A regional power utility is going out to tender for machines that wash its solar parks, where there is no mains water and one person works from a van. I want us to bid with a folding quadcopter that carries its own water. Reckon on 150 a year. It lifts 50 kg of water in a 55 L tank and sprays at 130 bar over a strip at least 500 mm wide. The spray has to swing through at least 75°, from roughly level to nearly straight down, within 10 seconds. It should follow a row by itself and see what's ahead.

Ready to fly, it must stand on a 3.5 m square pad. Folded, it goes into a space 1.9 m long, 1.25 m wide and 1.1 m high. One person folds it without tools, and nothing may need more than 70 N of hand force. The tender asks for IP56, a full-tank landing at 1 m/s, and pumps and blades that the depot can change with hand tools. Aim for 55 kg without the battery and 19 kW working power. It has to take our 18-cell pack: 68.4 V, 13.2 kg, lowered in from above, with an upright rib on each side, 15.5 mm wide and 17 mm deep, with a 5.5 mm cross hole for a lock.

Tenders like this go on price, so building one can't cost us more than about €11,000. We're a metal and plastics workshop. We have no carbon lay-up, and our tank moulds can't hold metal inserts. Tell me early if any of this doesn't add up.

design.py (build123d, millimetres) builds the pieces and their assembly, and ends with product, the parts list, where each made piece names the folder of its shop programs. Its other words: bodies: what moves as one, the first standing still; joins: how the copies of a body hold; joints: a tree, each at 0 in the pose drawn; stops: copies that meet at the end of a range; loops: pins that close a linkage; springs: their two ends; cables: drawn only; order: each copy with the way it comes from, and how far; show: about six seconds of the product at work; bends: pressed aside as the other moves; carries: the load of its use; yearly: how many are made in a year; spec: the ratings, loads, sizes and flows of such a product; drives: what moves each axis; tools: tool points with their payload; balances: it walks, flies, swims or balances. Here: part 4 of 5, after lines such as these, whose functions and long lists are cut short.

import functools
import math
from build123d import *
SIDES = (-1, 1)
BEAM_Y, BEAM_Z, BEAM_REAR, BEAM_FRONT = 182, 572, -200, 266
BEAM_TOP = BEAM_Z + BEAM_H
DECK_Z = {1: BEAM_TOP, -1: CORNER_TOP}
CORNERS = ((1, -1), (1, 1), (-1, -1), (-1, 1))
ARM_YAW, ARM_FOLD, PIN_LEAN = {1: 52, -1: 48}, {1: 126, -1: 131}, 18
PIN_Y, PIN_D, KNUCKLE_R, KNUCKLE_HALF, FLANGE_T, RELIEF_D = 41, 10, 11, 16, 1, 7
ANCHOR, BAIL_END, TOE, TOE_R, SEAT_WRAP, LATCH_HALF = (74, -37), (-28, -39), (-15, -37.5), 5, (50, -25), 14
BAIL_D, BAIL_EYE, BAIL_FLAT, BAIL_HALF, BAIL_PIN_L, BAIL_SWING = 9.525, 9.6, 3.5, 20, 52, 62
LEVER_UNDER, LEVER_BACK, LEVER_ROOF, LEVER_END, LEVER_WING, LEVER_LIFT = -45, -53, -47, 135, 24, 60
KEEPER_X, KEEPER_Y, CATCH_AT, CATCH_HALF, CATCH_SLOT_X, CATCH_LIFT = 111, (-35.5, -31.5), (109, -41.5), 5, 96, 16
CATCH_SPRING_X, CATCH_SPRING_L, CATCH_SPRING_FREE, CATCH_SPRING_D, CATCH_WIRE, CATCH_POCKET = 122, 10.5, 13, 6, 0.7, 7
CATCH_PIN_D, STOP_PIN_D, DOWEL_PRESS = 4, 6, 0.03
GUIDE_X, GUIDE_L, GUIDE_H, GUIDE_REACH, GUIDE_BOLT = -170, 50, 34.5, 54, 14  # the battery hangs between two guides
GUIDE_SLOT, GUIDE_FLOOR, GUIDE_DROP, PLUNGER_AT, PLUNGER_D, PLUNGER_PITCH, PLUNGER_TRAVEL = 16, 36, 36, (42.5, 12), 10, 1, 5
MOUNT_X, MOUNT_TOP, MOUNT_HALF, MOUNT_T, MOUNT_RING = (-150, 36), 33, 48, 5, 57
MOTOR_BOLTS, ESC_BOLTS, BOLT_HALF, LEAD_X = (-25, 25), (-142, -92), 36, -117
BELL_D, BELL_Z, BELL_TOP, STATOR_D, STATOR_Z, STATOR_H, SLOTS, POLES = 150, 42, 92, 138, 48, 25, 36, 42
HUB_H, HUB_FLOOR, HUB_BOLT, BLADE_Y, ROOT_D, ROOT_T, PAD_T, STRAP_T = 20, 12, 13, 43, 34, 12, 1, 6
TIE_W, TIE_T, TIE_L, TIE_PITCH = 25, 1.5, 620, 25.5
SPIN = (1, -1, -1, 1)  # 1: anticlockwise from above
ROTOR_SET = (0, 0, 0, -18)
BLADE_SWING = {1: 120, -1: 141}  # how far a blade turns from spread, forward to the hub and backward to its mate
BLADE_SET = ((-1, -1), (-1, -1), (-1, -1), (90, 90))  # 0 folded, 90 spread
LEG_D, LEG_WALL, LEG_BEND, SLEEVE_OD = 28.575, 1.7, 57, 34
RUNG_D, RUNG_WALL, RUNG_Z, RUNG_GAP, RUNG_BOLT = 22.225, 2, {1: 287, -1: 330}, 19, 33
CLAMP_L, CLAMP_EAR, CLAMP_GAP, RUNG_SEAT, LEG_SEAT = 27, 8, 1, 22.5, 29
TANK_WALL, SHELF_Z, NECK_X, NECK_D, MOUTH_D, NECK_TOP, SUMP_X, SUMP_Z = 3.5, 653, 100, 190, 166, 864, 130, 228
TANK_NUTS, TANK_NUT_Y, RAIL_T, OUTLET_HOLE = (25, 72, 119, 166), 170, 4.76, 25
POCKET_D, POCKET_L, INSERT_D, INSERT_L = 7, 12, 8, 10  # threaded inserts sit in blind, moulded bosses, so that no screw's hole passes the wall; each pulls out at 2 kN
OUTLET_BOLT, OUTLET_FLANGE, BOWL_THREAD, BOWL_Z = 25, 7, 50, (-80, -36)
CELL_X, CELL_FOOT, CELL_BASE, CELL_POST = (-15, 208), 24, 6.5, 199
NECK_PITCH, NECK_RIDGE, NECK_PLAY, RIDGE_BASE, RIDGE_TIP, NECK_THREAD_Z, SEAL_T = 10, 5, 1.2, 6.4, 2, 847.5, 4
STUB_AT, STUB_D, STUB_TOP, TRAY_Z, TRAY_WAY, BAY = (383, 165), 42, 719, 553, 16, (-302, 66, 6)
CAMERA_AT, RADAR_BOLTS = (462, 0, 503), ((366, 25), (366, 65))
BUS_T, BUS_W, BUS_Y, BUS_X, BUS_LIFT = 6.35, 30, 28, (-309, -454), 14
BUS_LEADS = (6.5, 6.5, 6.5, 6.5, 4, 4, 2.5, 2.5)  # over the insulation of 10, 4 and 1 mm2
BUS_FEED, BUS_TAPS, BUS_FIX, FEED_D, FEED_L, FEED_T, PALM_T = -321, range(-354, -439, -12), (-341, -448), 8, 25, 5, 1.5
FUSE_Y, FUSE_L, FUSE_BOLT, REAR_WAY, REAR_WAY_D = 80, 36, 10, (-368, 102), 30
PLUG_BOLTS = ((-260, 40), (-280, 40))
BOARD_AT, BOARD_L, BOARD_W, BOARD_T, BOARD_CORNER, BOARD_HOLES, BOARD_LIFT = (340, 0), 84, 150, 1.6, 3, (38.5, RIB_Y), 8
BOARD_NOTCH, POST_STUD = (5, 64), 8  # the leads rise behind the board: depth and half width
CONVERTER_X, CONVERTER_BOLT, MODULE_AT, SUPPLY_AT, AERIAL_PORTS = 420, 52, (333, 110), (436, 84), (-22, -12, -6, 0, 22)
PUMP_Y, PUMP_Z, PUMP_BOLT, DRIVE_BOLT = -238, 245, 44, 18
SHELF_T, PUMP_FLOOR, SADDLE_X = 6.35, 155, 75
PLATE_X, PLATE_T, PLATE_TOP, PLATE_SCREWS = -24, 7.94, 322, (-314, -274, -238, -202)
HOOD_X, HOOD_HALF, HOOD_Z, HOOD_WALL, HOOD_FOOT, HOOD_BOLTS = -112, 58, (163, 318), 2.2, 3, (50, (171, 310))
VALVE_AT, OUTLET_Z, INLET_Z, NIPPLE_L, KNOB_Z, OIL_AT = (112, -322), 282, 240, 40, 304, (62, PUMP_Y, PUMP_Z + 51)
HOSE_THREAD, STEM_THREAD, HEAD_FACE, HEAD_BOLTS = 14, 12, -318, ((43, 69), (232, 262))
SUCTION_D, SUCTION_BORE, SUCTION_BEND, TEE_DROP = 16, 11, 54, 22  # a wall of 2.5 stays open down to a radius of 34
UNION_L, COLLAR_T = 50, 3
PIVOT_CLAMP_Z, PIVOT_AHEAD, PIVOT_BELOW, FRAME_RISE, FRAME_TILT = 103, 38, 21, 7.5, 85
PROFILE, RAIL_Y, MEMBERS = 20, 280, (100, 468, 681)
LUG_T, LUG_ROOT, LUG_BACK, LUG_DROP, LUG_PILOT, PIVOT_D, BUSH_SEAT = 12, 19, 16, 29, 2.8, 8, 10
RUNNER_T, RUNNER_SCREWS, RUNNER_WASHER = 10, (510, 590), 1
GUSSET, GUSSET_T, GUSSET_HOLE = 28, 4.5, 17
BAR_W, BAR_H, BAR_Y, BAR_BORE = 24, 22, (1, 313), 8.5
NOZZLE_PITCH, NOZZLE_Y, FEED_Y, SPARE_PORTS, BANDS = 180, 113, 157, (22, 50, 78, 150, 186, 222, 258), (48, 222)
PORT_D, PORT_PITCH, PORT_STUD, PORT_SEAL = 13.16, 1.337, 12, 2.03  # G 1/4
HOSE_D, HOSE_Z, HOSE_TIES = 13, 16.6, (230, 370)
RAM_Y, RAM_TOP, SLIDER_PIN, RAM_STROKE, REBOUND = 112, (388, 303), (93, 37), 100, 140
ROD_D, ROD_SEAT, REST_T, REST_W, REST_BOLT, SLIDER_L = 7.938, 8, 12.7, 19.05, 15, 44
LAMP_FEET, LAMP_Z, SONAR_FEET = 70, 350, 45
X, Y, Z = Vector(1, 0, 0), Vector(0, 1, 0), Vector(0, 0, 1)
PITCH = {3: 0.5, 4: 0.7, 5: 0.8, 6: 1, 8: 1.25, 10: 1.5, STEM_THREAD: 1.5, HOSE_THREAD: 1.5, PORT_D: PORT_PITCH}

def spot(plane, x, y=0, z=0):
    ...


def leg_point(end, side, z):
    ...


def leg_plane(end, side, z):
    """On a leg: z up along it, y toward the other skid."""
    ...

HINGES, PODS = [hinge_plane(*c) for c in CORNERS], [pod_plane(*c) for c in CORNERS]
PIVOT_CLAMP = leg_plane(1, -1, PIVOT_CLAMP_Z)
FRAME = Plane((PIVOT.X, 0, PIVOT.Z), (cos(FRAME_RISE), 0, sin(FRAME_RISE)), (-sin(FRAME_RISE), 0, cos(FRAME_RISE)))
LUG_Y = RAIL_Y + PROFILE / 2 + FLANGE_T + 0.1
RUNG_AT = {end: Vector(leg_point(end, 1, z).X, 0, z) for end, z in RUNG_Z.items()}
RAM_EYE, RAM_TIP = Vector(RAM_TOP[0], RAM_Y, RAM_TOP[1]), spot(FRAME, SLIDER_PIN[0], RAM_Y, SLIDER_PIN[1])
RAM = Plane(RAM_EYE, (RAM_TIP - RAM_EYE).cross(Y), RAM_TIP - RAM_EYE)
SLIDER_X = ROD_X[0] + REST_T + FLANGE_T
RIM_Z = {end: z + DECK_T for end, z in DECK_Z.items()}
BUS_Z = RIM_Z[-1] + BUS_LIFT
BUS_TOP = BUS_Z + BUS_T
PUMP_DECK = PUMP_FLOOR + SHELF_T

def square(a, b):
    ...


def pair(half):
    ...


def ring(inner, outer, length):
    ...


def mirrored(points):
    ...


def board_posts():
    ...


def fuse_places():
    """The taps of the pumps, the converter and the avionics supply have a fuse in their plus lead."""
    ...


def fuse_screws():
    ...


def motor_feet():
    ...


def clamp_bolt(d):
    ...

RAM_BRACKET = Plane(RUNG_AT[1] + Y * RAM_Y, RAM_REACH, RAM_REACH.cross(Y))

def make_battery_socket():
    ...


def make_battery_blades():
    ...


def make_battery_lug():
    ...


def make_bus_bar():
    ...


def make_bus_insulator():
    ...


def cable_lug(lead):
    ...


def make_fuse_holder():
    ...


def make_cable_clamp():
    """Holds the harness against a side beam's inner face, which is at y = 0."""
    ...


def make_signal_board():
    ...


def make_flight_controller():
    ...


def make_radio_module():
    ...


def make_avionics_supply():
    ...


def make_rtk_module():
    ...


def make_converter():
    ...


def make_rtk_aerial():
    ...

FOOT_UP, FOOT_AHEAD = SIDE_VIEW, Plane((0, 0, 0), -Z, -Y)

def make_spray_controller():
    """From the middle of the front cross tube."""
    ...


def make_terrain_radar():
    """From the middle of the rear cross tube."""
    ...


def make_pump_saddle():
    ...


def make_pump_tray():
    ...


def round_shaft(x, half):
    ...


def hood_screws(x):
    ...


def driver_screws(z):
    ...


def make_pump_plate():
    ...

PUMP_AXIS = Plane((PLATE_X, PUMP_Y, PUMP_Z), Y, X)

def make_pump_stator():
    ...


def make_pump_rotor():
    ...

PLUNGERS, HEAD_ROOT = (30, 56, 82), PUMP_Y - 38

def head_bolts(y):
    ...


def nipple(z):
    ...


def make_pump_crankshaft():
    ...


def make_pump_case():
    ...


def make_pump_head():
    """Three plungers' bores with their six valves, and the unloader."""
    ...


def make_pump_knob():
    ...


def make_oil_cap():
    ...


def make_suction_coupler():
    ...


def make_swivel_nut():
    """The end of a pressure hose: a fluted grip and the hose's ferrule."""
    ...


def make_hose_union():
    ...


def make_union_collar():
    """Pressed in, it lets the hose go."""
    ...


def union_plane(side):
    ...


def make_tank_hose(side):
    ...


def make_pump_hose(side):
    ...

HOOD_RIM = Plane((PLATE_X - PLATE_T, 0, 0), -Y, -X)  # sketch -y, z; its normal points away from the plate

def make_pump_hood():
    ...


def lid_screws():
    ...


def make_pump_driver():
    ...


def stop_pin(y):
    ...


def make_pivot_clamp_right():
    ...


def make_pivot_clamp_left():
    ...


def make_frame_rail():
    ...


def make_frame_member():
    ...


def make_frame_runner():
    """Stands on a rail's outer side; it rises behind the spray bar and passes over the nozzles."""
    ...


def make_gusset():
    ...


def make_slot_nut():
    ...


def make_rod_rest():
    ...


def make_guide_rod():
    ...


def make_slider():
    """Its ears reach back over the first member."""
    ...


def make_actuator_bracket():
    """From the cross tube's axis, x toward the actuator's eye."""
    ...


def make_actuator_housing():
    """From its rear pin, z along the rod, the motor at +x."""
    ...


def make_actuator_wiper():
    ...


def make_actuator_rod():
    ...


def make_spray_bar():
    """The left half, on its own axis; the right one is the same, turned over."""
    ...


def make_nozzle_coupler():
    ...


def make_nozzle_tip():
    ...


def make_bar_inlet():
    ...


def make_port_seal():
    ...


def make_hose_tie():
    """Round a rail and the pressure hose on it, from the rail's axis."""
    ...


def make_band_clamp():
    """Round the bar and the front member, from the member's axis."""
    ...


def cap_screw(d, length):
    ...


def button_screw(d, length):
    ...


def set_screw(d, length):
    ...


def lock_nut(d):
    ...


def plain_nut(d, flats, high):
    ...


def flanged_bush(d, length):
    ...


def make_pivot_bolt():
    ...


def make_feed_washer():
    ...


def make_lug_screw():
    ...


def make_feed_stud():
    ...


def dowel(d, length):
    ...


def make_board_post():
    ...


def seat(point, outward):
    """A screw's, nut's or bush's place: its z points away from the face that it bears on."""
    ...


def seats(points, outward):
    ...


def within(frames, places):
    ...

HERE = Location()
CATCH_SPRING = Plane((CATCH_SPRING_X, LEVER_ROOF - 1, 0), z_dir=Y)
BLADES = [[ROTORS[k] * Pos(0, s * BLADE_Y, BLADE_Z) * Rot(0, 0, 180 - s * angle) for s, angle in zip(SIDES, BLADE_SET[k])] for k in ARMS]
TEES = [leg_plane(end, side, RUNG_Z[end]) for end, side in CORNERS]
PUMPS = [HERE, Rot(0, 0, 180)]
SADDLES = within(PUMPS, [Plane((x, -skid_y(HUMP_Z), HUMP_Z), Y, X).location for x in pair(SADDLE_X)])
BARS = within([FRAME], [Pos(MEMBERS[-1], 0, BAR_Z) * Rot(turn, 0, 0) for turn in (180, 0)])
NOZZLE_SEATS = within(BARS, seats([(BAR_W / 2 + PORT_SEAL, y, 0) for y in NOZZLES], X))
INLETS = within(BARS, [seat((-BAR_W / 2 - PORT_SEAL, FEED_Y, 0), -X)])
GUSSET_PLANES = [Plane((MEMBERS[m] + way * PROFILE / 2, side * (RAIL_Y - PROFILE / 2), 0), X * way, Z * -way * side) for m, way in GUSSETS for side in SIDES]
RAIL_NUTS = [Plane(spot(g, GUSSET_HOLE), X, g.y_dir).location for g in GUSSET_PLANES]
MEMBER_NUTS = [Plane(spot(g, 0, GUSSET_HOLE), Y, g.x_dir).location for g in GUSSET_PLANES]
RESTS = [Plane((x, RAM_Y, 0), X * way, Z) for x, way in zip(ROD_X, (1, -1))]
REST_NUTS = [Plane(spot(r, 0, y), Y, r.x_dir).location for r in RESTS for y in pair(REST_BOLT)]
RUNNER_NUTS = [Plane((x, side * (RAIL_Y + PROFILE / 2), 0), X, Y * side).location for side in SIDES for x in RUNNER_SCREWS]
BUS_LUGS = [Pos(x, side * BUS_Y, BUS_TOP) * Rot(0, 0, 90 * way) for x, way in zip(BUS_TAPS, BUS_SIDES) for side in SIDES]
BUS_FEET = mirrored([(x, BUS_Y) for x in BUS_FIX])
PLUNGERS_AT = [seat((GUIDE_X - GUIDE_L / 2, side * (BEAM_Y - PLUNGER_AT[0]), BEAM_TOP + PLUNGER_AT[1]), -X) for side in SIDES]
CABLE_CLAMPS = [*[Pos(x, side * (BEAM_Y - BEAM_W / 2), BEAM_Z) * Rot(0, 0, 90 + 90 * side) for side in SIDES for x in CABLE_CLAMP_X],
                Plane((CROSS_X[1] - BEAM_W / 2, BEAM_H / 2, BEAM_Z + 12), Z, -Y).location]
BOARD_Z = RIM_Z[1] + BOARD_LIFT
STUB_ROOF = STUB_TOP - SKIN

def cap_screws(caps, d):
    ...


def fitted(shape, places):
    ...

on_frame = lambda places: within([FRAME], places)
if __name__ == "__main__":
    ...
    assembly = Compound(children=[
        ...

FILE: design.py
        Pos(RUNG_AT[1]) * make_spray_controller(),  # Spray controller-1
        Pos(RUNG_AT[-1]) * make_terrain_radar(),  # Terrain radar-1
        *fitted(make_rtk_aerial(), [Pos(*p, STUB_ROOF) for p in mirrored([STUB_AT])]),  # RTK aerial

        HERE * make_battery_socket(),  # Battery socket-1
        *fitted(make_battery_blades(), [Pos(0, -48, 0), HERE]),  # Battery blades
        *fitted(make_battery_lug(), [Pos(0, y, BUS_TOP) for y in pair(BUS_Y)]),  # Battery lug
        *fitted(button_screw(4, 10), seats([(*p, DECK_Z[-1]) for p in mirrored(PLUG_BOLTS)], -Z)),  # Battery socket screw
        *fitted(make_bus_insulator(), [Pos(*p, RIM_Z[-1]) for p in BUS_FEET]),  # Bus insulator
        *fitted(make_bus_bar(), [Pos(0, y, BUS_Z) for y in pair(BUS_Y)]),  # Bus bar
        *fitted(button_screw(4, 12), [Pos(*p, BUS_TOP) for p in BUS_FEET]),  # Bus screw
        *fitted(button_screw(4, 6), seats([(*p, DECK_Z[-1]) for p in BUS_FEET], -Z)),  # Insulator screw
        *fitted(make_fuse_holder(), [Pos(*p, RIM_Z[-1]) for p in fuse_places()[:2]]),  # Pump fuse
        Pos(*fuse_places()[2], RIM_Z[-1]) * make_fuse_holder(),  # Converter fuse-1
        Pos(*fuse_places()[3], RIM_Z[-1]) * make_fuse_holder(),  # Avionics fuse-1
        *fitted(button_screw(4, 8), seats([(*p, DECK_Z[-1]) for p in fuse_screws()], -Z)),  # Fuse screw
        *fitted(make_cable_clamp(), CABLE_CLAMPS),  # Cable clamp
        *fitted(cable_lug(BUS_LEADS[0]), BUS_LUGS[:8]),  # Cable lug
        *fitted(cable_lug(BUS_LEADS[4]), BUS_LUGS[8:12]),  # Pump lug
        *fitted(cable_lug(BUS_LEADS[6]), BUS_LUGS[12:]),  # Small lug
        *fitted(make_lug_screw(), within(BUS_LUGS, [Pos(0, 0, PALM_T)])),  # Lug screw
        *fitted(make_feed_stud(), seats([(BUS_FEED, y, BUS_Z) for y in pair(BUS_Y)], -Z)),  # Feed stud
        *fitted(make_feed_washer(), [Pos(BUS_FEED, y, BUS_TOP + FEED_T) for y in pair(BUS_Y)]),  # Feed washer
        *fitted(plain_nut(8, 13, 6.8), [Pos(BUS_FEED, y, BUS_TOP + FEED_T + 2) for y in pair(BUS_Y)]),  # Feed nut
        *fitted(make_board_post(), [Pos(*p, RIM_Z[1]) for p in board_posts()]),  # Board post
        *fitted(plain_nut(3, 5.5, 2.4), seats([(*p, DECK_Z[1]) for p in board_posts()[:2]], -Z)),  # Board nut
        Pos(*BOARD_AT, BOARD_Z) * make_signal_board(),  # Signal board-1
        *fitted(button_screw(3, 6), [Pos(*p, BOARD_Z + BOARD_T) for p in board_posts()]),  # Board screw
        Pos(CONVERTER_X, 0, RIM_Z[1]) * make_flight_controller(),  # Flight controller-1
        Pos(MODULE_AT[0], -MODULE_AT[1], RIM_Z[1]) * make_radio_module(),  # Radio module-1
        Pos(*MODULE_AT, RIM_Z[1]) * make_rtk_module(),  # RTK module-1
        Pos(*SUPPLY_AT, RIM_Z[1]) * make_avionics_supply(),  # Avionics supply-1
        Pos(CONVERTER_X, 0, DECK_Z[1]) * make_converter(),  # Converter-1
        *fitted(button_screw(4, 8), [Pos(CONVERTER_X, y, RIM_Z[1]) for y in pair(CONVERTER_BOLT)]),  # Converter screw

        *fitted(make_pump_saddle(), SADDLES),  # Pump saddle
        *fitted(cap_screw(4, 35), cap_screws(SADDLES, LEG_D)),  # Saddle screw
        *fitted(make_pump_tray(), PUMPS),  # Pump tray
        *fitted(make_pump_plate(), PUMPS),  # Pump plate
        *fitted(button_screw(4, 16), within(PUMPS, seats([(PLATE_X - PLATE_T / 2, y, PUMP_FLOOR) for y in PLATE_SCREWS], -Z))),  # Plate screw
        *fitted(make_pump_stator(), PUMPS),  # Pump stator
        *fitted(make_pump_rotor(), PUMPS),  # Pump rotor
        *fitted(cap_screw(5, 16), within(PUMPS, seats(round_shaft(PLATE_X, DRIVE_BOLT), X))),  # Stator screw
        *fitted(make_pump_case(), PUMPS),  # Pump case
        *fitted(make_pump_crankshaft(), PUMPS),  # Pump crankshaft
        *fitted(make_pump_head(), PUMPS),  # Pump head
        *fitted(cap_screw(6, 50), within(PUMPS, seats(head_bolts(HEAD_FACE), -Y))),  # Head screw
        *fitted(make_pump_knob(), within(PUMPS, [Pos(*VALVE_AT, KNOB_Z)])),  # Pump knob
        *fitted(make_oil_cap(), within(PUMPS, [Pos(*OIL_AT)])),  # Oil cap
        *fitted(make_suction_coupler(), within(PUMPS, [seat(nipple(INLET_Z), -Y)])),  # Suction coupler
        *fitted(make_swivel_nut(), within(PUMPS, [seat(nipple(OUTLET_Z), -Y)])),  # Outlet coupler
        *fitted(make_hose_union(), [union_plane(side).location for side in SIDES]),  # Hose union
        *fitted(make_union_collar(), within([union_plane(side) for side in SIDES], [seat((0, 0, s * UNION_L / 2), Z * s) for s in SIDES])),  # Union collar
        HERE * make_tank_hose(-1),  # Tank hose right-1
        HERE * make_tank_hose(1),  # Tank hose left-1
        HERE * make_pump_hose(-1),  # Pump hose right-1
        HERE * make_pump_hose(1),  # Pump hose left-1
        *fitted(cap_screw(6, 18), within(PUMPS, seats(round_shaft(PLATE_X - PLATE_T, PUMP_BOLT), -X))),  # Pump screw
        *fitted(make_pump_hood(), PUMPS),  # Pump hood
        *fitted(cap_screw(4, 10), within(PUMPS, seats(hood_screws(HOOD_RIM.origin.X - HOOD_FOOT), -X))),  # Hood screw
        *fitted(make_pump_driver(), PUMPS),  # Pump driver
        *fitted(button_screw(4, 12), within(PUMPS, seats(driver_screws(PUMP_FLOOR), -Z))),  # Driver screw
        *fitted(button_screw(3, 6), within(PUMPS, seats(lid_screws(), -Y))),  # Lid screw

        PIVOT_CLAMP.location * make_pivot_clamp_right(),  # Pivot clamp right-1
        Plane(leg_point(1, 1, PIVOT_CLAMP_Z), PIVOT_CLAMP.x_dir, leg_plane(1, 1, PIVOT_CLAMP_Z).z_dir).location * make_pivot_clamp_left(),  # Pivot clamp left-1
        *fitted(dowel(STOP_PIN_D, 2 * LUG_T), [seat(stop_pin(s * (LUG_Y + LUG_T)), Y * -s) for s in SIDES]),  # Stop pin
        *fitted(make_pivot_bolt(), on_frame([seat((0, s * (LUG_Y + LUG_PILOT - 25), 0), Y * -s) for s in SIDES])),  # Pivot bolt
        *fitted(make_frame_rail(), on_frame([Pos(0, y, 0) for y in pair(RAIL_Y)])),  # Frame rail
        *fitted(flanged_bush(8, PROFILE), on_frame([seat((0, s * (RAIL_Y + PROFILE / 2), 0), Y * s) for s in SIDES])),  # Pivot bush
        *fitted(make_frame_member(), on_frame([Pos(x, 0, 0) * Rot(0, 0, 90) for x in MEMBERS])),  # Frame member
        *fitted(make_gusset(), on_frame([g.location for g in GUSSET_PLANES])),  # Gusset
        *fitted(make_slot_nut(), on_frame(RAIL_NUTS + MEMBER_NUTS + REST_NUTS + RUNNER_NUTS)),  # Slot nut
        *fitted(make_frame_runner(), on_frame([Pos(0, s * (RAIL_Y + (PROFILE + RUNNER_T) / 2), 0) for s in SIDES])),  # Frame runner
        *fitted(ring(4.3, 12, RUNNER_WASHER), on_frame(within(RUNNER_NUTS, [Pos(0, 0, RUNNER_T)]))),  # Runner washer
        *fitted(button_screw(4, 16), on_frame(within(RUNNER_NUTS, [Pos(0, 0, RUNNER_T + RUNNER_WASHER)]))),  # Runner screw
        *fitted(button_screw(4, 10), on_frame(within(RAIL_NUTS + MEMBER_NUTS, [Pos(0, 0, GUSSET_T)]))),  # Gusset screw
        *fitted(make_rod_rest(), on_frame([r.location for r in RESTS])),  # Rod rest
        *fitted(cap_screw(4, 12), on_frame(within(REST_NUTS, [Pos(0, 0, 6.5)]))),  # Rest screw
        FRAME.location * Pos(0, RAM_Y, 0) * make_guide_rod(),  # Guide rod-1
        FRAME.location * Pos(0, RAM_Y, 0) * make_slider(),  # Slider-1
        *fitted(flanged_bush(8, 7.5), on_frame([seat((SLIDER_X, RAM_Y, 0), -X), seat((SLIDER_X + SLIDER_L, RAM_Y, 0), X)])),  # Slider bush
        RAM_BRACKET.location * make_actuator_bracket(),  # Actuator bracket-1
        RAM_BRACKET.location * Pos(0, 0, 18) * button_screw(5, 45),  # Bracket bolt-1
        RAM_BRACKET.location * seat((0, 0, -18), -Z) * lock_nut(5),  # Bracket nut-1
        RAM.location * make_actuator_housing(),  # Actuator housing-1
        RAM.location * Pos(0, 0, 160) * make_actuator_wiper(),  # Actuator wiper-1
        RAM.location * make_actuator_rod(),  # Actuator rod-1
        *fitted(cap_screw(6, 35), seats([RAM_EYE + Y * 12, RAM_TIP + Y * 12], Y)),  # Eye bolt
        *fitted(lock_nut(6), seats([RAM_EYE - Y * 12, RAM_TIP - Y * 12], -Y)),  # Eye nut
        *fitted(make_spray_bar(), BARS),  # Spray bar
        *fitted(set_screw(10, 10), within(BARS, [seat((0, y, 0), Y * way) for y, way in zip(BAR_Y, SIDES)])),  # End plug
        *fitted(set_screw(8, 8), within(BARS, seats([(BAR_W / 2, y, 0) for y in SPARE_PORTS], X))),  # Port plug
        *fitted(make_port_seal(), within(NOZZLE_SEATS + INLETS, [Pos(0, 0, -PORT_SEAL)])),  # Port seal
        *fitted(make_nozzle_coupler(), NOZZLE_SEATS),  # Nozzle coupler
        *fitted(make_nozzle_tip(), NOZZLE_SEATS),  # Nozzle tip
        *fitted(make_bar_inlet(), INLETS),  # Bar inlet
        *fitted(make_swivel_nut(), within(INLETS, [Pos(0, 0, 52)])),  # Inlet coupler
        *fitted(make_band_clamp(), on_frame([Pos(MEMBERS[-1], s * y, 0) for s in SIDES for y in BANDS])),  # Band clamp
        *fitted(make_hose_tie(), on_frame([Pos(x, y, 0) for y in pair(RAIL_Y) for x in HOSE_TIES])),  # Hose tie
    ])


# ---------------------------------------------------------------- product
def made(name, material, finish, **more):
    return {name: {"folder": name.lower().replace(" ", "_"), "material": material, "finish": finish, **more}}


def unit(what, **parts):
    """A bought unit: each of its parts with material, finish, grams and threads."""
    return {name.replace("_", " "): {"bought": what, "material": p[0], "finish": p[1], "grams": p[2], **({"threads": p[3]} if p[3:] else {})} for name, p in parts.items()}


def standard(what, *names, finish="stainless steel"):
    return {name: {"bought": what, "finish": finish} for name in names}


def threads(points, along, d, length, male=False, pitch=None):
    return [{"male": male, "d": d, "pitch": pitch or PITCH[d], "from": Vector(p), "to": Vector(p) + Vector(along) * length} for p in points]


def of(name, *numbers):
    return [f"{name}-{n}" for n in numbers]


def every(name, count, first=1):
    return of(name, *range(first, first + count))


def share(k, *names, each=1):
    """The copies that belong to arm, side or unit k."""
    return [copy for name in names for copy in every(name, each, k * each + 1)]


def put(copies, way=None, travel=60, **more):
    return {"put": [copies] if isinstance(copies, str) else copies, **({"from": way, "travel": travel} if way else {}), **more}


def group(name, *steps):
    return {"group": name, "steps": list(steps)}


def foot_threads(ys, plane):
    return threads([spot(plane, x, CLAMP_GAP, y) for y in ys for x in pair(clamp_bolt(RUNG_D))], plane.y_dir, 4, 13)


ALLOY, STRONG, PROFILES, SHEET, BLACK = "aluminium 6061-T6", "aluminium 7075-T6", "aluminium 6063-T6", "aluminium 5052-H32", "black anodised"
PIN_STEEL = "alloy steel 42CrMo4"
YELLOW, ORIGIN = "#f7d40a plastic", [(0, 0, 0)]
HOSE_NUT = threads(ORIGIN, Z, HOSE_THREAD, 11)
FUSE_THREADS = threads([(0, y, 0) for y in pair(FUSE_BOLT)], Z, 4, 7)
CASE_THREADS = threads(round_shaft(PLATE_X, PUMP_BOLT), X, 6, 12) + threads(head_bolts(HEAD_ROOT), Y, 6, 10) + threads([OIL_AT], -Z, STEM_THREAD, 12)
PIECES = {
    **made("Side beam", ALLOY, BLACK), **made("Cross beam", ALLOY, BLACK),
    **{k: v for n in ("front right", "front left", "rear right", "rear left") for k, v in made(f"Corner {n}", ALLOY, BLACK).items()},
    **made("Front deck", SHEET, BLACK), **made("Rear deck", SHEET, BLACK), **made("Front arm fork", "PA6-GF30", "black plastic"), **made("Rear arm fork", "PA6-GF30", "black plastic"),
    **made("Battery guide", PROFILES, BLACK), **made("Hinge stub", STRONG, BLACK), **made("Arm socket", STRONG, BLACK), **made("Hinge pin", PIN_STEEL, "nickel"),
    **made("Latch lever", STRONG, BLACK), **made("Bail pin", PIN_STEEL, "nickel"), **made("Anchor pin", PIN_STEEL, "nickel"),
    **made("Latch catch", STRONG, BLACK), **made("Catch spring", "stainless steel 304", "stainless steel"),
    **made("Motor mount", ALLOY, BLACK), **made("Motor guard", "foam", "#242426 plastic"), **made("Propeller hub", STRONG, BLACK), **made("Blade strap", STRONG, BLACK),
    **made("Leg socket", ALLOY, BLACK), **made("Skid", ALLOY, "black paint"), **made("Foot sleeve", "rubber EPDM", "black rubber"), **made("Rung tee", ALLOY, BLACK),
    **made("Front rung", ALLOY, BLACK), **made("Rear rung", ALLOY, BLACK), **made("Leg cap", ALLOY, BLACK), **made("Rung cap", ALLOY, BLACK),
    **made("Tank", "HDPE", "#f4f4f1 plastic"),
    **made("Tank cap", "PA12", "black plastic"),
    **{k: v for n in ("Cap seal", "Canopy gasket", "Rear gasket", "Nose seal") for k, v in made(n, "foam", "black rubber").items()},  # closed-cell EPDM sponge
    **made("Arm well right", "PA12", "black plastic"), **made("Arm well left", "PA12", "black plastic"), **made("Tank rail", SHEET, BLACK),
    **made("Canopy", "ASA", YELLOW), **made("Rear cover", "ASA", YELLOW), **made("Nose tray", "ASA", "black plastic"), **made("Cleat", "ASA", YELLOW), **made("Tray post", ALLOY, "aluminium"),
    **made("Bus bar", "copper", "tin"), **made("Signal board", "FR4", "green"),
    **made("Pump saddle", ALLOY, BLACK), **made("Pump tray", SHEET, "aluminium"), **made("Pump plate", SHEET, "aluminium"), **made("Pump hood", "ASA", "black plastic"),
    **made("Pivot clamp right", ALLOY, "aluminium"), **made("Pivot clamp left", ALLOY, "aluminium"), **made("Frame rail", PROFILES, BLACK), **made("Frame member", PROFILES, BLACK),
    **made("Rod rest", ALLOY, "aluminium"), **made("Guide rod", "hardened shaft steel", "chrome"), **made("Slider", ALLOY, "aluminium"), **made("Actuator bracket", ALLOY, BLACK),
    **made("Spray bar", ALLOY, "#1295d8 anodised aluminium"), **made("Nose rib", SHEET, BLACK), **made("Frame runner", "HDPE", "black plastic"),

    **unit("carbon fibre tube 50 x 46, 3K, cut to length and drilled", Arm_tube=("carbon fibre", "#1b1b1d plastic", 340)),

    **unit("brushless outrunner motor 138 x 25, 45 KV, 18S, 5 kW, 11 kW peak, IPX6", Motor_base=("aluminium", BLACK, 330, threads(motor_feet(), Z, 6, 13)), Motor_stator=("electrical steel", "steel", 620),
           Motor_winding=("copper", "copper", 430), Motor_bearing=("bearing steel", "steel", 39),
           Motor_bell=("aluminium, steel and magnets", "#2b2c2f paint", 800, threads([(*p, BELL_TOP) for p in square(HUB_BOLT, HUB_BOLT)], -Z, 6, 11))),
    **unit("sensorless speed controller 18S, 200 A peak, PWM throttle and CAN, potted, with latching keyed plugs and position light", Speed_controller=("aluminium", BLACK, 520, threads([(x, y, MOUNT_TOP) for x in ESC_BOLTS for y in pair(BOLT_HALF)], Z, 4, 9)),
           Arm_light=("PC", "white plastic", 20)),
    **unit("folding propeller blade 56 x 20 inch, anticlockwise, carbon-filled nylon", Blade_CCW=("PA6-CF", "#6d7075 plastic", 230)),
    **unit("folding propeller blade 56 x 20 inch, clockwise, carbon-filled nylon", Blade_CW=("PA6-CF", "#6d7075 plastic", 230)),
    **unit("ptfe friction washer 13.4 x 22 x 1", Blade_pad=("PTFE", "black plastic", 0.7)),
    **unit("hardened pivot bush 8 x 13 x 20", Blade_bush=("stainless steel 420", "stainless steel", 13)),
    "Blade spring": {"bought": "disc spring 28 x 14.2 x 0.8, DIN 2093 C, stainless, 1.8 high when free", "material": "stainless spring steel", "finish": "stainless steel", "grams": 2.9, "flexible": True},
    **unit("stainless shim washer 13.2 x 22 x 0.8", Pad_washer=("stainless steel", "stainless steel", 1.5)),
    "Blade tie": {"bought": f"back-to-back hook-and-loop tape {TIE_W} x {TIE_L}", "material": "fabric", "finish": "black fabric", "grams": 9},
    **unit("gap-filling structural epoxy resin, two-part, 1 ml", Tongue_bond=("epoxy resin", "grey plastic", 1.4)),
    **unit("composite bearing strip 1 x 28, PTFE on bronze, cut to 15 and bent", Seat_liner=("bronze and PTFE", "bronze", 3)),
    **unit("composite bush 3/8 x 15/32 x 1/2 inch", Bail_bush=("steel, bronze and PTFE", "bronze", 3.5)),
    **unit("nylon shoulder bush M4 x 6, flange 11", Guard_bush=("PA6", "black plastic", 0.2)),
    **unit("hardened stainless dowel pin 6 m6 x 24, ISO 8734 C1", Stop_pin=("stainless steel", "stainless steel", 5)),
    **unit("hardened stainless dowel pin 4 m6 x 28, ISO 8734 C1", Catch_pin=("stainless steel", "stainless steel", 2.7)),
    "Tube rivet": {"bought": "sealed stainless blind rivet 4.8 x 12, dome head, grip 3.5 to 5", "material": "stainless steel", "finish": "stainless steel", "grams": 2.3, "set": True},
    **unit("stainless index plunger M10x1, pin 5, travel 5, with rest position", Plunger_body=("stainless steel", "stainless steel", 11, threads(ORIGIN, -Z, PLUNGER_D, (GUIDE_L - GUIDE_SLOT) / 2, True, PLUNGER_PITCH)),
           Plunger_pin=("stainless steel and PA6", "black plastic", 10)),
    **unit("aluminium round spacer 4.3 x 8 x 18", Deck_prop=("aluminium", BLACK, 1.7)),
    **unit("rod dipole antenna 2.4 GHz, M4 stud, with its own coaxial lead and plug", Aerial=("TPU", "black plastic", 9, threads(ORIGIN, Z, 4, 6, True))),
    **unit("hinged dipole antenna 2.4 GHz, M4 stud, with its own coaxial lead and plug", Whip_aerial=("TPU", "black plastic", 12, threads(ORIGIN, Z, 4, 6, True))),
    **unit("flanged composite bush 10 x 12 x 12, flange 18", Hinge_bush=("steel, bronze and PTFE", "bronze", 4)),
    **unit("flanged composite bush 8 x 10 x 7.5, flange 15", Slider_bush=("steel, bronze and PTFE", "bronze", 2)),
    **unit("solid bronze flanged bush 8 x 10 x 20, flange 15", Pivot_bush=("bronze", "bronze", 6)),
    **unit("shoulder screw 8 x 25, M6, ISO 7379, A2", Pivot_bolt=("stainless steel", "stainless steel", 17, threads([(0, 0, -25)], -Z, 6, 11, True))),
    **unit("rubber cord 14 mm, EPDM 60 Shore A, cut to 26", Fork_detent=("rubber EPDM", "black rubber", 4.8)),
    **unit("busbar insulator 12 x 14, glass polyester V0, 600 V, two M4 inserts", Bus_insulator=("glass polyester V0", "#a02820 plastic", 5, threads(ORIGIN, Z, 4, 4.5) + threads([(0, 0, BUS_LIFT)], -Z, 4, 6.2))),
    **unit("ribbed rubber tube bumper 28.5 x 60", Skid_bumper=("rubber EPDM", "black rubber", 45)),
    "Tank nut": {"bought": f"self-tapping threaded insert M5, {INSERT_D} x {INSERT_L}, for thermoplastics", "material": "stainless steel", "finish": "stainless steel", "grams": 2.2,
                 "threads": threads(ORIGIN, Z, 5, INSERT_L) + threads(ORIGIN, Z, INSERT_D, INSERT_L, male=True, pitch=-1)},
    **unit("flanged tank outlet with a 50 mesh bowl filter, a valve that shuts as the bowl comes off, and a push-in tee for 16 mm hose", Outlet_gasket=("rubber EPDM", "black rubber", 3),
           Tank_outlet=("PP", "black plastic", 80, threads([(0, 0, BOWL_Z[1])], -Z, BOWL_THREAD, 12, True, 2)), Strainer=("PP", "blue plastic", 8),
           Filter_bowl=("PP", "black plastic", 32, threads([(0, 0, BOWL_Z[1])], -Z, BOWL_THREAD, 12, False, 2))),
    **unit("silicone duckbill breather valve 10, opens at 3 mbar", Breather=("silicone", "#d8d8d4 plastic", 0.7)),
    **unit("load cell 100 kg, safe overload 150 kg, 2 mV/V, IP67", Load_cell=("aluminium", BLACK, 75, threads([(0, BEAM_Y - CELL_POST, SHELF_Z - RAIL_T - BEAM_TOP)], -Z, 5, 11))),
    **unit("obstacle radar 24 GHz, 12 V 4 W, CAN", Obstacle_radar=("PC-ABS", "black plastic", 380, threads([(*p, TRAY_Z) for p in RADAR_BOLTS], -Z, 4, 10))),
    **unit("terrain radar 24 GHz, 12 V 2 W, CAN, with tube mount", Terrain_radar=("PC-ABS", "black plastic", 160, foot_threads(pair(SONAR_FEET), FOOT_UP))),
    **unit("1080p camera on a servo tilt gimbal, 12 V 3 W", Camera_yoke=("PC-ABS", "black plastic", 70, threads([(0, y, TRAY_Z - CAMERA_AT[2]) for y in pair(28)], -Z, 4, 10)), Camera_head=("PC-ABS", "black plastic", 40)),
    **unit("LED light bar 12 V 36 W, IP67, with tube mounts", Lamp_body=("aluminium", BLACK, 380, foot_threads(pair(LAMP_FEET), FOOT_UP)), Lamp_lens=("PC", "chrome", 70)),
    **unit("reversing driver for a 12 V 5 A actuator, PWM input, IP67, with tube mount", Spray_controller=("PC-ABS", "black plastic", 110, foot_threads([0], FOOT_AHEAD))),
    **unit("helical RTK antenna", RTK_aerial=("PC", "black plastic", 22)),
    **unit("sealed blade socket for an 18S smart battery, with data contacts, 68.4 V 450 A, 900 A for 10 s", Battery_socket=("PA6-GF30 V0", "black plastic", 210, threads([(*p, RIM_Z[-1]) for p in mirrored(PLUG_BOLTS)], Z, 4, 10)),
           Battery_blades=("copper", "gold", 40), Battery_lug=("copper", "tin", 30)),
    **unit("tubular cable lug 10 mm2, M5, with heat-shrink sleeve", Cable_lug=("copper", "tin", 5)), **unit("tubular cable lug 4 mm2, M5, with heat-shrink sleeve", Pump_lug=("copper", "tin", 3)),
    **unit("insulated crimp ring terminal 0.5 to 1.5 mm2, M5", Small_lug=("copper", "tin", 1)),
    **unit("button screw M5 x 10 with captive conical washer, A2", Lug_screw=("stainless steel", "stainless steel", 3, threads(ORIGIN, -Z, 5, 8.8, True))),
    **unit("knurled press-in stud M8 x 25 for busbars, class 8.8", Feed_stud=("steel", "zinc steel", 11, threads([(0, 0, -BUS_T - 1)], -Z, FEED_D, FEED_L - BUS_T - 1, True))),
    **unit("conical spring washer M8, DIN 6796", Feed_washer=("spring steel", "zinc steel", 3)),
    **unit("flight controller with IMU, compass, barometer, PWM outputs, two CAN buses and two supply inputs on latching sockets, 12 V 5 W", Flight_controller=("aluminium", BLACK, 120)),
    **unit("radio and video link 2.4 GHz with five aerial ports, 12 V 6 W", Radio_module=("aluminium", BLACK, 70)), **unit("dual-antenna RTK receiver, 12 V 2 W", RTK_module=("aluminium", BLACK, 55)),
    **unit("DC converter 36-90 V to 12 V 15 A, potted, fused", Converter=("aluminium", "aluminium", 260, threads([(0, y, 0) for y in pair(CONVERTER_BOLT)], -Z, 4, 6))),
    **unit("flight controller power module 36-90 V to 12 V 3 A, potted, with voltage sense", Avionics_supply=("aluminium", BLACK, 35)),
    **unit("nylon hexagon standoff M3 x 8, male-female", Board_post=("PA6", "black plastic", 0.3, threads(ORIGIN, -Z, 3, POST_STUD, True) + threads([(0, 0, BOARD_LIFT)], -Z, 3, 6.5))),
    **unit("brushless outrunner motor 100 x 40, 68 V 2.5 kW, spigot 32", Pump_stator=("steel and copper", "copper", 750, threads(round_shaft(PLATE_X - PLATE_T, DRIVE_BOLT), -X, 5, 9.5)), Pump_rotor=("steel and magnets", BLACK, 450)),
    **unit("sensorless speed controller 18S 60 A, PWM throttle and CAN, potted, with plug", Pump_driver=("aluminium", "#2b2c2f paint", 330, threads(driver_screws(PUMP_DECK), Z, 4, 10) + threads(lid_screws(), Y, 3, 8))),
    **unit("triplex plunger pump 9.5 L/min, 130 bar, with unloader and hose couplers", Pump_case=("aluminium", "black paint", 750, CASE_THREADS), Pump_crankshaft=("steel", "steel", 380),
           Pump_head=("brass", "brass", 1150, threads([(*VALVE_AT, KNOB_Z)], Z, STEM_THREAD, 14, True) + threads([nipple(INLET_Z), nipple(OUTLET_Z)], -Y, HOSE_THREAD, 10, True)),
           Pump_knob=("PP", "#e02028 plastic", 25, threads(ORIGIN, Z, STEM_THREAD, 16)), Oil_cap=("PP", "#b02020 plastic", 6, threads(ORIGIN, -Z, STEM_THREAD, 10, True)),
           Suction_coupler=("ABS", "#f26a12 plastic", 25, HOSE_NUT), Outlet_coupler=("brass and PA6", "black plastic", 60, HOSE_NUT)),
    **unit("electric linear actuator 12 V, 500 N, 12 mm/s, stroke 100, with limit switches", Actuator_housing=("aluminium", "aluminium", 560), Actuator_wiper=("NBR", "black rubber", 8), Actuator_rod=("aluminium", "chrome", 130)),
    **unit("push-in union for 16 mm hose", Hose_union=("PBT", "black plastic", 20), Union_collar=("acetal", "#2a72d0 plastic", 1)),
    **{f"{end} hose {side}": {"bought": f"polyurethane hose {SUCTION_D} x {SUCTION_BORE}, cut to {length}", "material": "TPU", "finish": "#e4e6e8 plastic", "grams": round(0.127 * length), "tube": SUCTION_D}
       for end, side, length in (("Tank", "right", 380), ("Tank", "left", 540), ("Pump", "right", 240), ("Pump", "left", 260))},
    **unit("open grommet 7.5 for a hole of 11 in a wall of 8", Rib_grommet=("rubber EPDM", "black rubber", 0.7)),
    **unit("multi-hole cable entry grommet for a hole of 20 in sheet of 2.3, five membranes for one lead of 2 to 5 each, IP66", Grommet=("rubber EPDM", "black rubber", 2)),
    **unit("multi-hole cable entry grommet for a hole of 30 in sheet of 2.3, eight membranes for one lead of 2 to 6.5 each, IP66", Rear_grommet=("rubber EPDM", "black rubber", 4)),
    **unit("self-adhesive flat cable clamp 44 x 11, nylon", Cable_clamp=("PA6", "black plastic", 3)),
    "Hose tie": {"bought": "weatherproof nylon strap tie, 4.8 wide, drawn round rail and hose", "material": "PA6", "finish": "black plastic", "grams": 1, "flexible": True},
    **unit("in-line fuse holder 80 V with fuse 50 A", Pump_fuse=("PA6-GF30 V0", "black plastic", 25, FUSE_THREADS)),
    **unit("in-line fuse holder 80 V with fuse 5 A", Converter_fuse=("PA6-GF30 V0", "black plastic", 25, FUSE_THREADS)),
    **unit("in-line fuse holder 80 V with fuse 3 A", Avionics_fuse=("PA6-GF30 V0", "black plastic", 25, FUSE_THREADS)),
    **unit("bonded seal G 1/4, 13.74 x 20.57 x 2.03, nitrile, 400 bar", Port_seal=("stainless steel and NBR", "stainless steel", 2.5)),
    **unit("stack of four conical spring washers M5, DIN 6796, stainless, 6.2 high when free", Bail_spring=("stainless spring steel", "stainless steel", 2.8)),
    **unit("corner bracket 28 x 28 for profile 20", Gusset=("aluminium", "black paint", 9)),
    **unit("T-slot nut for profile, slot 6, M4, steel", Slot_nut=("steel", "zinc steel", 2, threads([(0, 0, -0.6)], -Z, 4, 4.8))),
    **unit("quick coupler G 1/4 with fan nozzle 0.9 mm", Nozzle_coupler=("brass", "brass", 48, threads(ORIGIN, -Z, PORT_D, PORT_STUD, True)), Nozzle_tip=("stainless steel and PP", "#e0303c plastic", 14)),
    **unit("quick coupler G 1/4 with swivel end for pressure hose DN6", Bar_inlet=("brass", "brass", 75, threads(ORIGIN, -Z, PORT_D, PORT_STUD, True) + threads([(0, 0, 52)], Z, HOSE_THREAD, 10, True)),
           Inlet_coupler=("brass and PA6", "black plastic", 60, HOSE_NUT)),
    **unit("worm-drive hose clip 32-50 x 12, A2", Band_clamp=("stainless steel", "stainless steel", 20)),
    **unit("stainless large washer 4.3 x 12 x 1", Runner_washer=("stainless steel", "stainless steel", 0.8)),

    # Screws in tapped metal take a medium thread-locker, and the spray bars' plugs an anaerobic thread sealant; neither is listed as a join
    **standard("ISO7380 M3x6", "Board screw", "Lid screw"), **standard("ISO7380 M4x6", "Insulator screw"), **standard("ISO7380 M4x25", "Prop screw"), **standard("ISO7380 M4x8", "Converter screw", "Fuse screw"), **standard("ISO7380 M4x40", "Guide screw"), **standard("ISO4762 M4x60", "Fork screw"),
    **standard("ISO7380 M4x10", "Deck screw", "Post screw", "Sensor screw", "Battery socket screw", "Gusset screw", "Key screw", "Rib screw"), **standard("ISO7380 M4x12", "Guard screw", "Cell screw", "Driver screw", "Bus screw"),
    **standard("ISO7380 M4x16", "Plate screw", "Runner screw"), **standard("ISO7380 M5x16", "Outlet screw"), **standard("ISO4032 M8", "Feed nut", finish="zinc steel"),
    **standard("ISO7380 M5x12", "Tank screw", "Rail screw"),
    **standard("ISO7380 M5x45", "Leg bolt", "Bracket bolt"), **standard("ISO4762 M5x120", "Bail screw"), **standard("ISO7380 M6x20", "Beam screw", "Cross beam screw"), **standard("ISO7380 M8x40", "Blade bolt"),
    **standard("ISO4762 M4x12", "Controller screw", "Rest screw"), **standard("ISO4762 M6x50", "Head screw"),
    **standard("ISO4762 M4x20", "Clamp screw"), **standard("ISO4762 M4x35", "Saddle screw"), **standard("ISO4762 M4x40", "Rung bolt", "Rib bolt"),
    **standard("ISO4762 M5x16", "Stator screw"), **standard("ISO4762 M6x20", "Socket screw", finish="zinc steel"), **standard("ISO4762 M6x14", "Floor screw", finish="zinc steel"), **standard("ISO4762 M5x18", "Pinch screw"),
    **standard("ISO4762 M6x16", "Motor screw"), **standard("ISO4762 M6x18", "Pump screw"), **standard("ISO4762 M6x22", "Hub screw", finish="blackened steel"),
    **standard("ISO4762 M6x30", "Stub screw", finish="zinc steel"), **standard("ISO4762 M6x35", "Eye bolt"),
    **standard("ISO10511 M4", "Rung nut", "Fork nut"), **standard("ISO7040 M5", "Leg nut", "Bracket nut"), **standard("ISO7040 M6", "Eye nut"),
    **standard("ISO4026 M10x10", "End plug"), **standard("ISO4026 M8x8", "Port plug"), **standard("DIN6799 8", "Hinge clip"), **standard("ISO4035 M5", "Bail nut"), **standard("ISO4032 M3", "Board nut"),
    **standard("TAPPING 3.5x13", "Cover screw"), **standard("ISO4762 M4x10", "Hood screw"),
}

ARM_NAMES, SIDE_NAMES = ("front right", "front left", "rear right", "rear left"), ("right", "left")
BLADE_COPIES = (of("Blade CCW", 1, 2), of("Blade CW", 1, 2), of("Blade CW", 3, 4), of("Blade CCW", 3, 4))
AERIALS = (["Aerial-1", "Whip aerial-1"], ["Aerial-2"], ["Aerial-3", "Whip aerial-2"], [])
BODIES, JOINTS, STOPS, JOINS, DRIVES, SPRINGS = {"airframe": []}, [], [], [], [], []
# The lever first rocks on its toe, which swings the bail in and squeezes its springs 0.1 more; the bail then swings out until the lever passes the seat.
LEVER_SLACK, BAIL_IN, BAIL_CLEAR = 21, 2.9, 12
for k, (name, (end, side), hinge) in enumerate(zip(ARM_NAMES, CORNERS, HINGES)):
    n, holder = k + 1, f"{'Front' if end > 0 else 'Rear'} arm fork-{k % 2 + 1}"
    BODIES[f"{name} arm"] = [*share(k, "Arm socket", "Arm tube", "Motor mount", "Motor base", "Motor stator", "Motor winding", "Speed controller", "Arm light", "Motor guard"), *AERIALS[k],
                             *share(k, "Motor bearing", each=2), *share(k, "Tube rivet", "Pinch screw", "Motor screw", "Controller screw", "Guard bush", "Guard screw", each=4), *share(k, "Key screw", "Hinge pin", "Hinge clip")]
    BODIES[f"{name} lever"], BODIES[f"{name} catch"] = share(k, "Latch lever", "Catch pin", "Catch spring") + share(k, "Bail bush", each=2), share(k, "Latch catch")
    BODIES[f"{name} bail"] = [*share(k, "Bail pin", "Anchor pin"), *share(k, "Bail spring", "Bail screw", "Bail nut", each=2)]
    BODIES[f"{name} rotor"] = [*share(k, "Motor bell", "Propeller hub", "Blade strap"), *share(k, "Blade bolt", "Blade bush", "Blade spring", "Pad washer", each=2), *share(k, "Hub screw", "Blade pad", each=4)]
    stowed = {f"{name} blade {j + 1}": -angle for j, angle in enumerate(BLADE_SET[k]) if angle > 0} | ({f"{name} rotor": -ROTOR_SET[k] * SPIN[k]} if ROTOR_SET[k] else {})
    JOINTS += [
        {"name": f"{name} fold", "type": "hinge", "on": "airframe", "moves": f"{name} arm", "at": spot(hinge, 0, PIN_Y), "axis": hinge.z_dir, "range": [0, ARM_FOLD[end]],
         "after": {f"{name} catch": CATCH_LIFT, f"{name} lever": LEVER_LIFT, f"{name} bail": BAIL_CLEAR, **stowed}, "holds_by": [f"Latch lever-{n}", f"Seat liner-{n}"]},
        {"name": f"{name} bail", "type": "hinge", "on": f"{name} arm", "moves": f"{name} bail", "at": spot(hinge, *ANCHOR), "axis": hinge.z_dir, "range": [-BAIL_IN, BAIL_SWING],
         "after": {f"{name} catch": CATCH_LIFT, f"{name} lever": LEVER_LIFT}, "holds_by": [f"Latch lever-{n}", f"Seat liner-{n}"]},
        {"name": f"{name} lever", "type": "hinge", "on": f"{name} bail", "moves": f"{name} lever", "at": spot(hinge, *BAIL_END), "axis": -hinge.z_dir, "range": [0, LEVER_LIFT],
         "after": {f"{name} catch": CATCH_LIFT}, "holds_by": [f"Latch catch-{n}", f"Arm socket-{n}"]},
        {"name": f"{name} catch", "type": "hinge", "on": f"{name} lever", "moves": f"{name} catch", "at": spot(hinge, *CATCH_AT), "axis": -hinge.z_dir, "range": [0, CATCH_LIFT]},
        {"name": f"{name} rotor", "type": "hinge", "on": f"{name} arm", "moves": f"{name} rotor", "at": spot(PODS[k], 0, 0, BELL_TOP), "axis": Z * SPIN[k]}]
    for j, s in enumerate(SIDES):
        BODIES[f"{name} blade {j + 1}"] = [BLADE_COPIES[k][j]]
        JOINTS.append({"name": f"{name} blade {j + 1}", "type": "hinge", "on": f"{name} rotor", "moves": f"{name} blade {j + 1}", "at": BLADES[k][j].position, "axis": Z * -s,
                       "range": [0 if BLADE_SET[k][j] < 0 else -BLADE_SWING[-s * SPIN[k]], 90 - BLADE_SET[k][j] + BLADE_SWING[s * SPIN[k]]], "holds_by": [f"Blade pad-{4 * k + j + 1}", BLADE_COPIES[k][j]]})
    STOPS += [{"joint": f"{name} fold", "at": 0, "between": [f"Arm socket-{n}", f"Hinge stub-{n}"]},
              {"joint": f"{name} fold", "at": ARM_FOLD[end], "between": [f"Arm tube-{n}", holder]},
              {"joint": f"{name} lever", "at": 0, "between": [f"Latch lever-{n}", f"Arm socket-{n}"]},
              {"joint": f"{name} lever", "at": LEVER_LIFT, "between": [f"Latch lever-{n}", f"Bail screw-{2 * n}"]},
              *[{"joint": f"{name} catch", "at": at, "between": [f"Latch catch-{n}", f"Latch lever-{n}"]} for at in (0, CATCH_LIFT)]]
    SPRINGS.append({"copy": f"Catch spring-{n}", "from": [f"{name} lever", spot(hinge, *CATCH_SPRING.origin)], "to": [f"{name} catch", spot(hinge, *spot(CATCH_SPRING, 0, 0, CATCH_SPRING_L))]})
    JOINS += [[f"Catch pin-{n}", f"Latch lever-{n}", "press"], *[[rivet, f"Arm tube-{n}", "stake"] for rivet in share(k, "Tube rivet", each=4)],
              [f"Motor mount-{n}", f"Arm tube-{n}", "clamp"], [f"Arm socket-{n}", f"Arm tube-{n}", "glue"], [f"Hinge clip-{n}", f"Hinge pin-{n}", "snap"],
              [f"Seat liner-{n}", f"Hinge stub-{n}", "glue"], *[[bush, f"Latch lever-{n}", "press"] for bush in share(k, "Bail bush", each=2)], [f"Blade tie-{n}", "Cross beam-2", "tie"],
              *[[bond, face, "glue"] for bond, beam in zip(share(k, "Tongue bond", each=2), (f"Side beam-{k % 2 + 1}", f"Cross beam-{k // 2 + 1}")) for face in (beam, f"Corner {name}-1")],
              *[[bush, f"Hinge stub-{n}", "press"] for bush in share(k, "Hinge bush", each=2)], *[[cord, holder, "glue"] for cord in share(k, "Fork detent", each=2)]]
    # 2650 rpm is what 45 KV give at 68.4 V under load: 29 N m, 140 A and 530 N a rotor, 1.74 times the take-off weight
    DRIVES.append({"joint": f"{name} rotor", "by": [f"Motor stator-{n}", f"Motor bell-{n}"], "rated": 21, "peak": 42, "speed": 15900})
for k, name in enumerate(SIDE_NAMES):
    BODIES[f"{name} pump shaft"], BODIES[f"{name} battery lock"] = share(k, "Pump rotor", "Pump crankshaft"), share(k, "Plunger pin")
    JOINTS.append({"name": f"{name} battery lock", "type": "slide", "on": "airframe", "moves": f"{name} battery lock", "at": PLUNGERS_AT[k].position, "axis": -X, "range": [0, PLUNGER_TRAVEL],
                   "holds_by": share(k, "Plunger body", "Plunger pin")})
    STOPS.append({"joint": "frame tilt", "at": FRAME_TILT, "between": [f"Frame rail-{k + 1}", f"Stop pin-{k + 1}"]})
    JOINTS.append({"name": f"{name} pump", "type": "hinge", "on": "airframe", "moves": f"{name} pump shaft", "at": (PUMPS[k] * PUMP_AXIS.location).position, "axis": X})
    DRIVES.append({"joint": f"{name} pump", "by": share(k, "Pump stator", "Pump rotor"), "rated": 8, "peak": 12, "speed": 18000})
    JOINS += [*[[sleeve, f"Skid-{k + 1}", "glue"] for sleeve in (*share(k, "Foot sleeve", each=2), *share(k, "Skid bumper"))], [f"Pivot bush-{k + 1}", f"Frame rail-{k + 1}", "press"],
              [f"Stop pin-{k + 1}", f"Pivot clamp {name}-1", "press"], [f"Arm well {name}-1", "Canopy-1", "glue"], [f"Feed stud-{k + 1}", f"Bus bar-{k + 1}", "press"],
              # The suction hoses are held by their fittings' push-in collets
              *[[f"{end} hose {name}-1", grip, "press"] for end, far in (("Tank", "Tank outlet-1"), ("Pump", f"Suction coupler-{k + 1}")) for grip in (far, f"Hose union-{k + 1}")],
              [f"Slider bush-{k + 1}", "Slider-1", "press"], [f"RTK aerial-{k + 1}", "Canopy-1", "glue"], *[[band, f"Spray bar-{k + 1}", "clamp"] for band in share(k, "Band clamp", each=2)],
              *[[band, "Frame member-3", "clamp"] for band in share(k, "Band clamp", each=2)], *[[tie, f"Frame rail-{k + 1}", "tie"] for tie in share(k, "Hose tie", each=2)],
              *[[clamp, f"Side beam-{k + 1}", "glue"] for clamp in share(k, "Cable clamp", each=2)]]
JOINS += [*[[copy, "Front deck-1", "snap"] for copy in every("Grommet", 7)], *[[copy, "Rear deck-1", "snap"] for copy in every("Rear grommet", 4)], ["Breather-1", "Tank-1", "snap"],
          *[[f"Rib grommet-{n}", f"Nose rib-{n}", "snap"] for n in (1, 2)],
          ["Cap seal-1", "Tank cap-1", "glue"], ["Lamp lens-1", "Lamp body-1", "glue"],
          ["Canopy gasket-1", "Front deck-1", "glue"], ["Rear gasket-1", "Rear deck-1", "glue"], ["Nose seal-1", "Battery socket-1", "glue"], ["Cable clamp-5", "Cross beam-1", "glue"],
          *[[cleat, "Canopy-1", "glue"] for cleat in every("Cleat", 4)], *[[cleat, "Rear cover-1", "glue"] for cleat in every("Cleat", 4, 5)],
          *[[blades, "Battery socket-1", "glue"] for blades in every("Battery blades", 2)],
          *[[f"{box}-1", "Front deck-1", "glue"] for box in ("Flight controller", "Radio module", "RTK module", "Avionics supply")],  # on damping foam tape, which peels off
          *[[f"Leg cap-{n + 1}", f"Skid-{side}", "clamp"] for n, side in enumerate((1, 2, 1, 2, 1, 1, 2, 2, 1, 2))], *[[f"Rung cap-{n}", "Front rung-1" if n < 4 else "Rear rung-1", "clamp"] for n in range(1, 6)]]
BODIES |= {
    "spray frame": [*every("Frame rail", 2), *every("Pivot bush", 2), *every("Frame member", 3), *every("Gusset", 8), *every("Slot nut", 24), *every("Frame runner", 2), *every("Runner washer", 4), *every("Runner screw", 4), *every("Gusset screw", 16), *every("Rod rest", 2), *every("Rest screw", 4),
                    "Guide rod-1", *every("Spray bar", 2), *every("End plug", 4), *every("Port plug", 14), *every("Nozzle coupler", 4), *every("Nozzle tip", 4), *every("Bar inlet", 2), *every("Inlet coupler", 2), *every("Band clamp", 4),
                    *every("Port seal", 6), *every("Hose tie", 4)],
    "slider": ["Slider-1", *every("Slider bush", 2), "Eye bolt-2", "Eye nut-2"],
    "actuator": ["Actuator housing-1", "Actuator wiper-1", "Eye bolt-1", "Eye nut-1"], "actuator rod": ["Actuator rod-1"], "camera": ["Camera head-1"], "filler cap": ["Tank cap-1", "Cap seal-1"]}
JOINTS += [
    {"name": "frame tilt", "type": "hinge", "on": "airframe", "moves": "spray frame", "at": FRAME.origin, "axis": Y, "range": [0, FRAME_TILT], "after": {"rebound": 0},
     "holds_by": ["Actuator housing-1", "Actuator rod-1"]},
    # The frame's weight keeps the slider on its rest, and the rod takes up what the actuator overruns. A knock from below lifts the frame along it;
    # in the last 15 degrees the frame stands too steep to skid on its nozzles, so it is raised before landing, and has runners in case the actuator fails.
    {"name": "rebound", "type": "slide", "on": "spray frame", "moves": "slider", "at": RAM_TIP, "axis": FRAME.x_dir, "range": [0, REBOUND], "after": {"actuator": RAM_STROKE}, "holds_by": "load"},
    {"name": "actuator swing", "type": "hinge", "on": "airframe", "moves": "actuator", "at": RAM_EYE, "axis": Y},
    {"name": "actuator", "type": "slide", "on": "actuator", "moves": "actuator rod", "at": RAM_EYE, "axis": RAM.z_dir, "range": [0, RAM_STROKE], "after": {"rebound": 0}},
    {"name": "filler cap", "type": "screw", "on": "airframe", "moves": "filler cap", "at": (NECK_X, 0, NECK_TOP), "axis": Z, "pitch": NECK_PITCH, "range": [0, 900], "comes_out": True},
    {"name": "camera tilt", "type": "hinge", "on": "airframe", "moves": "camera", "at": CAMERA_AT, "axis": Y, "range": [-40, 120]}]
# The actuator's 500 N give 49 N m with the frame raised, where its weight asks 18, and 12.6 N m with it lowered, where it asks 5. The brake is its self-locking screw.
DRIVES += [{"joint": "actuator", "by": ["Actuator housing-1", "Actuator rod-1"], "rated": 500, "peak": 500, "speed": 12, "brake": True},
           {"joint": "camera tilt", "by": ["Camera yoke-1", "Camera head-1"], "rated": 0.1, "peak": 0.2, "speed": 90}]


# ---- order of assembly
ORDER = []
for end, name, n in ((1, "front", 1), (-1, "rear", 2)):
    ORDER.append(group(f"{name} frame", put(f"Cross beam-{n}"), put(f"Corner {name} right-1", -Y, 80), put(f"Corner {name} left-1", Y, 80), put(share(n - 1, "Cross beam screw", each=4), X * end, 30),
                       put(share(n, "Floor screw", each=4), -Z, 30)))
ORDER += [put("@front frame"), put(every("Side beam", 2), -X, 90), put("@rear frame", -X, 80), put(every("Beam screw", 4), -Y, 30), put(every("Beam screw", 4, 5), Y, 30),
          put(every("Floor screw", 4), -Z, 30), put(every("Tongue bond", 8), in_place="poured"), put(every("Leg socket", 4), -Z), put(every("Socket screw", 8), -Z)]
for k, hinge in enumerate(HINGES):
    ORDER += [group(f"stub {k + 1}", put(f"Hinge stub-{k + 1}"), put(f"Hinge bush-{2 * k + 1}", -hinge.z_dir, 30), put(f"Hinge bush-{2 * k + 2}", hinge.z_dir, 30),
                    put(f"Seat liner-{k + 1}", hinge.z_dir, 50)),
              put(f"@stub {k + 1}", hinge.x_dir), put(share(k, "Stub screw", each=4), hinge.x_dir, 130)]
ORDER += [
    group("power deck", put("Rear deck-1"), put(every("Rear grommet", 4), Z, 10), put("Rear gasket-1", Z, 10), put(every("Bus insulator", 4), Z), put(every("Insulator screw", 4), -Z, 20),
          *[step for k in (0, 1) for step in (group(f"bus bar {k + 1}", put(f"Bus bar-{k + 1}"), put(f"Feed stud-{k + 1}", -Z, 30)), put(f"@bus bar {k + 1}", Z))], put(every("Bus screw", 4), Z),
          put([*every("Pump fuse", 2), "Converter fuse-1", "Avionics fuse-1"], Z), put(every("Fuse screw", 8), -Z, 20), put(["Battery socket-1", *every("Battery blades", 2), *every("Battery lug", 2)], Z),
          put(every("Battery socket screw", 4), -Z), put(every("Feed washer", 2), Z, 30), put(every("Feed nut", 2), Z, 30), put("Nose seal-1", Z, 40)),
    put(every("Deck prop", 2), Z, 20), put("@power deck", Z), put([*every("Deck screw", 4, 5), *every("Prop screw", 2)], Z),
    group("avionics deck", put("Front deck-1"), put(every("Grommet", 7), Z, 10), put("Canopy gasket-1", Z, 10), put(every("Nose rib", 2), -Z), put(every("Rib screw", 6), Z), put(every("Rib grommet", 2), Y, 15),
          put(every("Tray post", 4), -Z), put(every("Post screw", 4), Z), put("Converter-1", -Z), put(every("Converter screw", 2), Z), put(every("Board post", 4), Z),
          put(every("Board nut", 2), -Z, 20), put("Signal board-1", Z), put(every("Board screw", 4), Z), put(["Flight controller-1", "Radio module-1", "RTK module-1", "Avionics supply-1"], Z)),
    put("Cable clamp-5", -X, 20), put("@avionics deck", Z, 100), put(every("Rib bolt", 4), -X, 50), put(every("Deck screw", 4), Z)]
for k, side in enumerate(SIDES):
    ORDER += [group(f"skid {k + 1}", put(f"Skid-{k + 1}"), put(share(k, "Skid bumper"), along=f"Skid-{k + 1}"), put(share(k, "Foot sleeve", each=2), along=f"Skid-{k + 1}")),
              put(f"@skid {k + 1}", -Z), put(of("Leg bolt", k + 1, k + 3), Y * side), put(of("Leg nut", k + 1, k + 3), Y * -side, 20)]
for j, (end, name) in enumerate(((1, "Front"), (-1, "Rear"))):
    tees = (2 * j, 2 * j + 1)
    bracket = [put("Actuator bracket-1", Y, 130), put("Bracket bolt-1", RAM_BRACKET.z_dir), put("Bracket nut-1", -RAM_BRACKET.z_dir, 20)] * (end > 0)
    ORDER += [group(f"{name} rung", put(f"{name} rung-1"), *bracket,
                    *[step for k in tees for step in (put(f"Rung tee-{k + 1}", Y * CORNERS[k][1], 40), put(f"Rung bolt-{k + 1}", TEES[k].x_dir), put(f"Rung nut-{k + 1}", -TEES[k].x_dir, 20))]),
              put(f"@{name} rung", path=[(leg_point(end, 0, 200) - leg_point(end, 0, 320)), X * end * 120])]
    for k in tees:
        ORDER += [put(f"Leg cap-{k + 1}", -TEES[k].y_dir, 30), put(share(k, "Clamp screw", each=2), -TEES[k].y_dir, 30)]
ORDER += [put(["Lamp body-1", "Lamp lens-1"], Z, 30), put("Spray controller-1", X), put("Terrain radar-1", Z, 40), put(of("Rung cap", 1, 2, 4, 5), -Z, 30), put("Rung cap-3", -X, 30),
          put(of("Clamp screw", 13, 14, 15, 16, 19, 20, 21, 22), -Z, 30), put(of("Clamp screw", 17, 18), -X, 30),
          *[put(share(k, "Front arm fork", "Rear arm fork"), Y * side, 40) for k, side in enumerate(SIDES)], put(every("Fork screw", 8), Z, 70), put(every("Fork nut", 8), -Z, 20), put(every("Fork detent", 8), X, 30),
          *[put(share(k, "Cable clamp", each=2), Y * -side, 20) for k, side in enumerate(SIDES)], put(every("Battery guide", 2), Z), put(every("Guide screw", 4), Z),
          *[put(share(k, "Plunger body", "Plunger pin"), -X, 22) for k in (0, 1)],
          put(every("Load cell", 4), Z), put(every("Cell screw", 8), Z),
          group("cap", put("Tank cap-1"), put("Cap seal-1", -Z, 30)),
          group("tank", put("Tank-1"), put(every("Tank nut", 12), -Z, 20), put("Breather-1", Z, 90), put(["Tank outlet-1", "Outlet gasket-1", "Strainer-1", "Filter bowl-1"], -Z, 30), put(every("Outlet screw", 4), -Z, 100),
                put(every("Tank rail", 2), -Z, 450), put(every("Tank screw", 8), -Z, 30),
                put("@cap", Z, 32, lead=NECK_PITCH, at=(NECK_X, 0, NECK_TOP))),
          put("@tank", Z, 600), put(every("Rail screw", 4), Z, 30)]
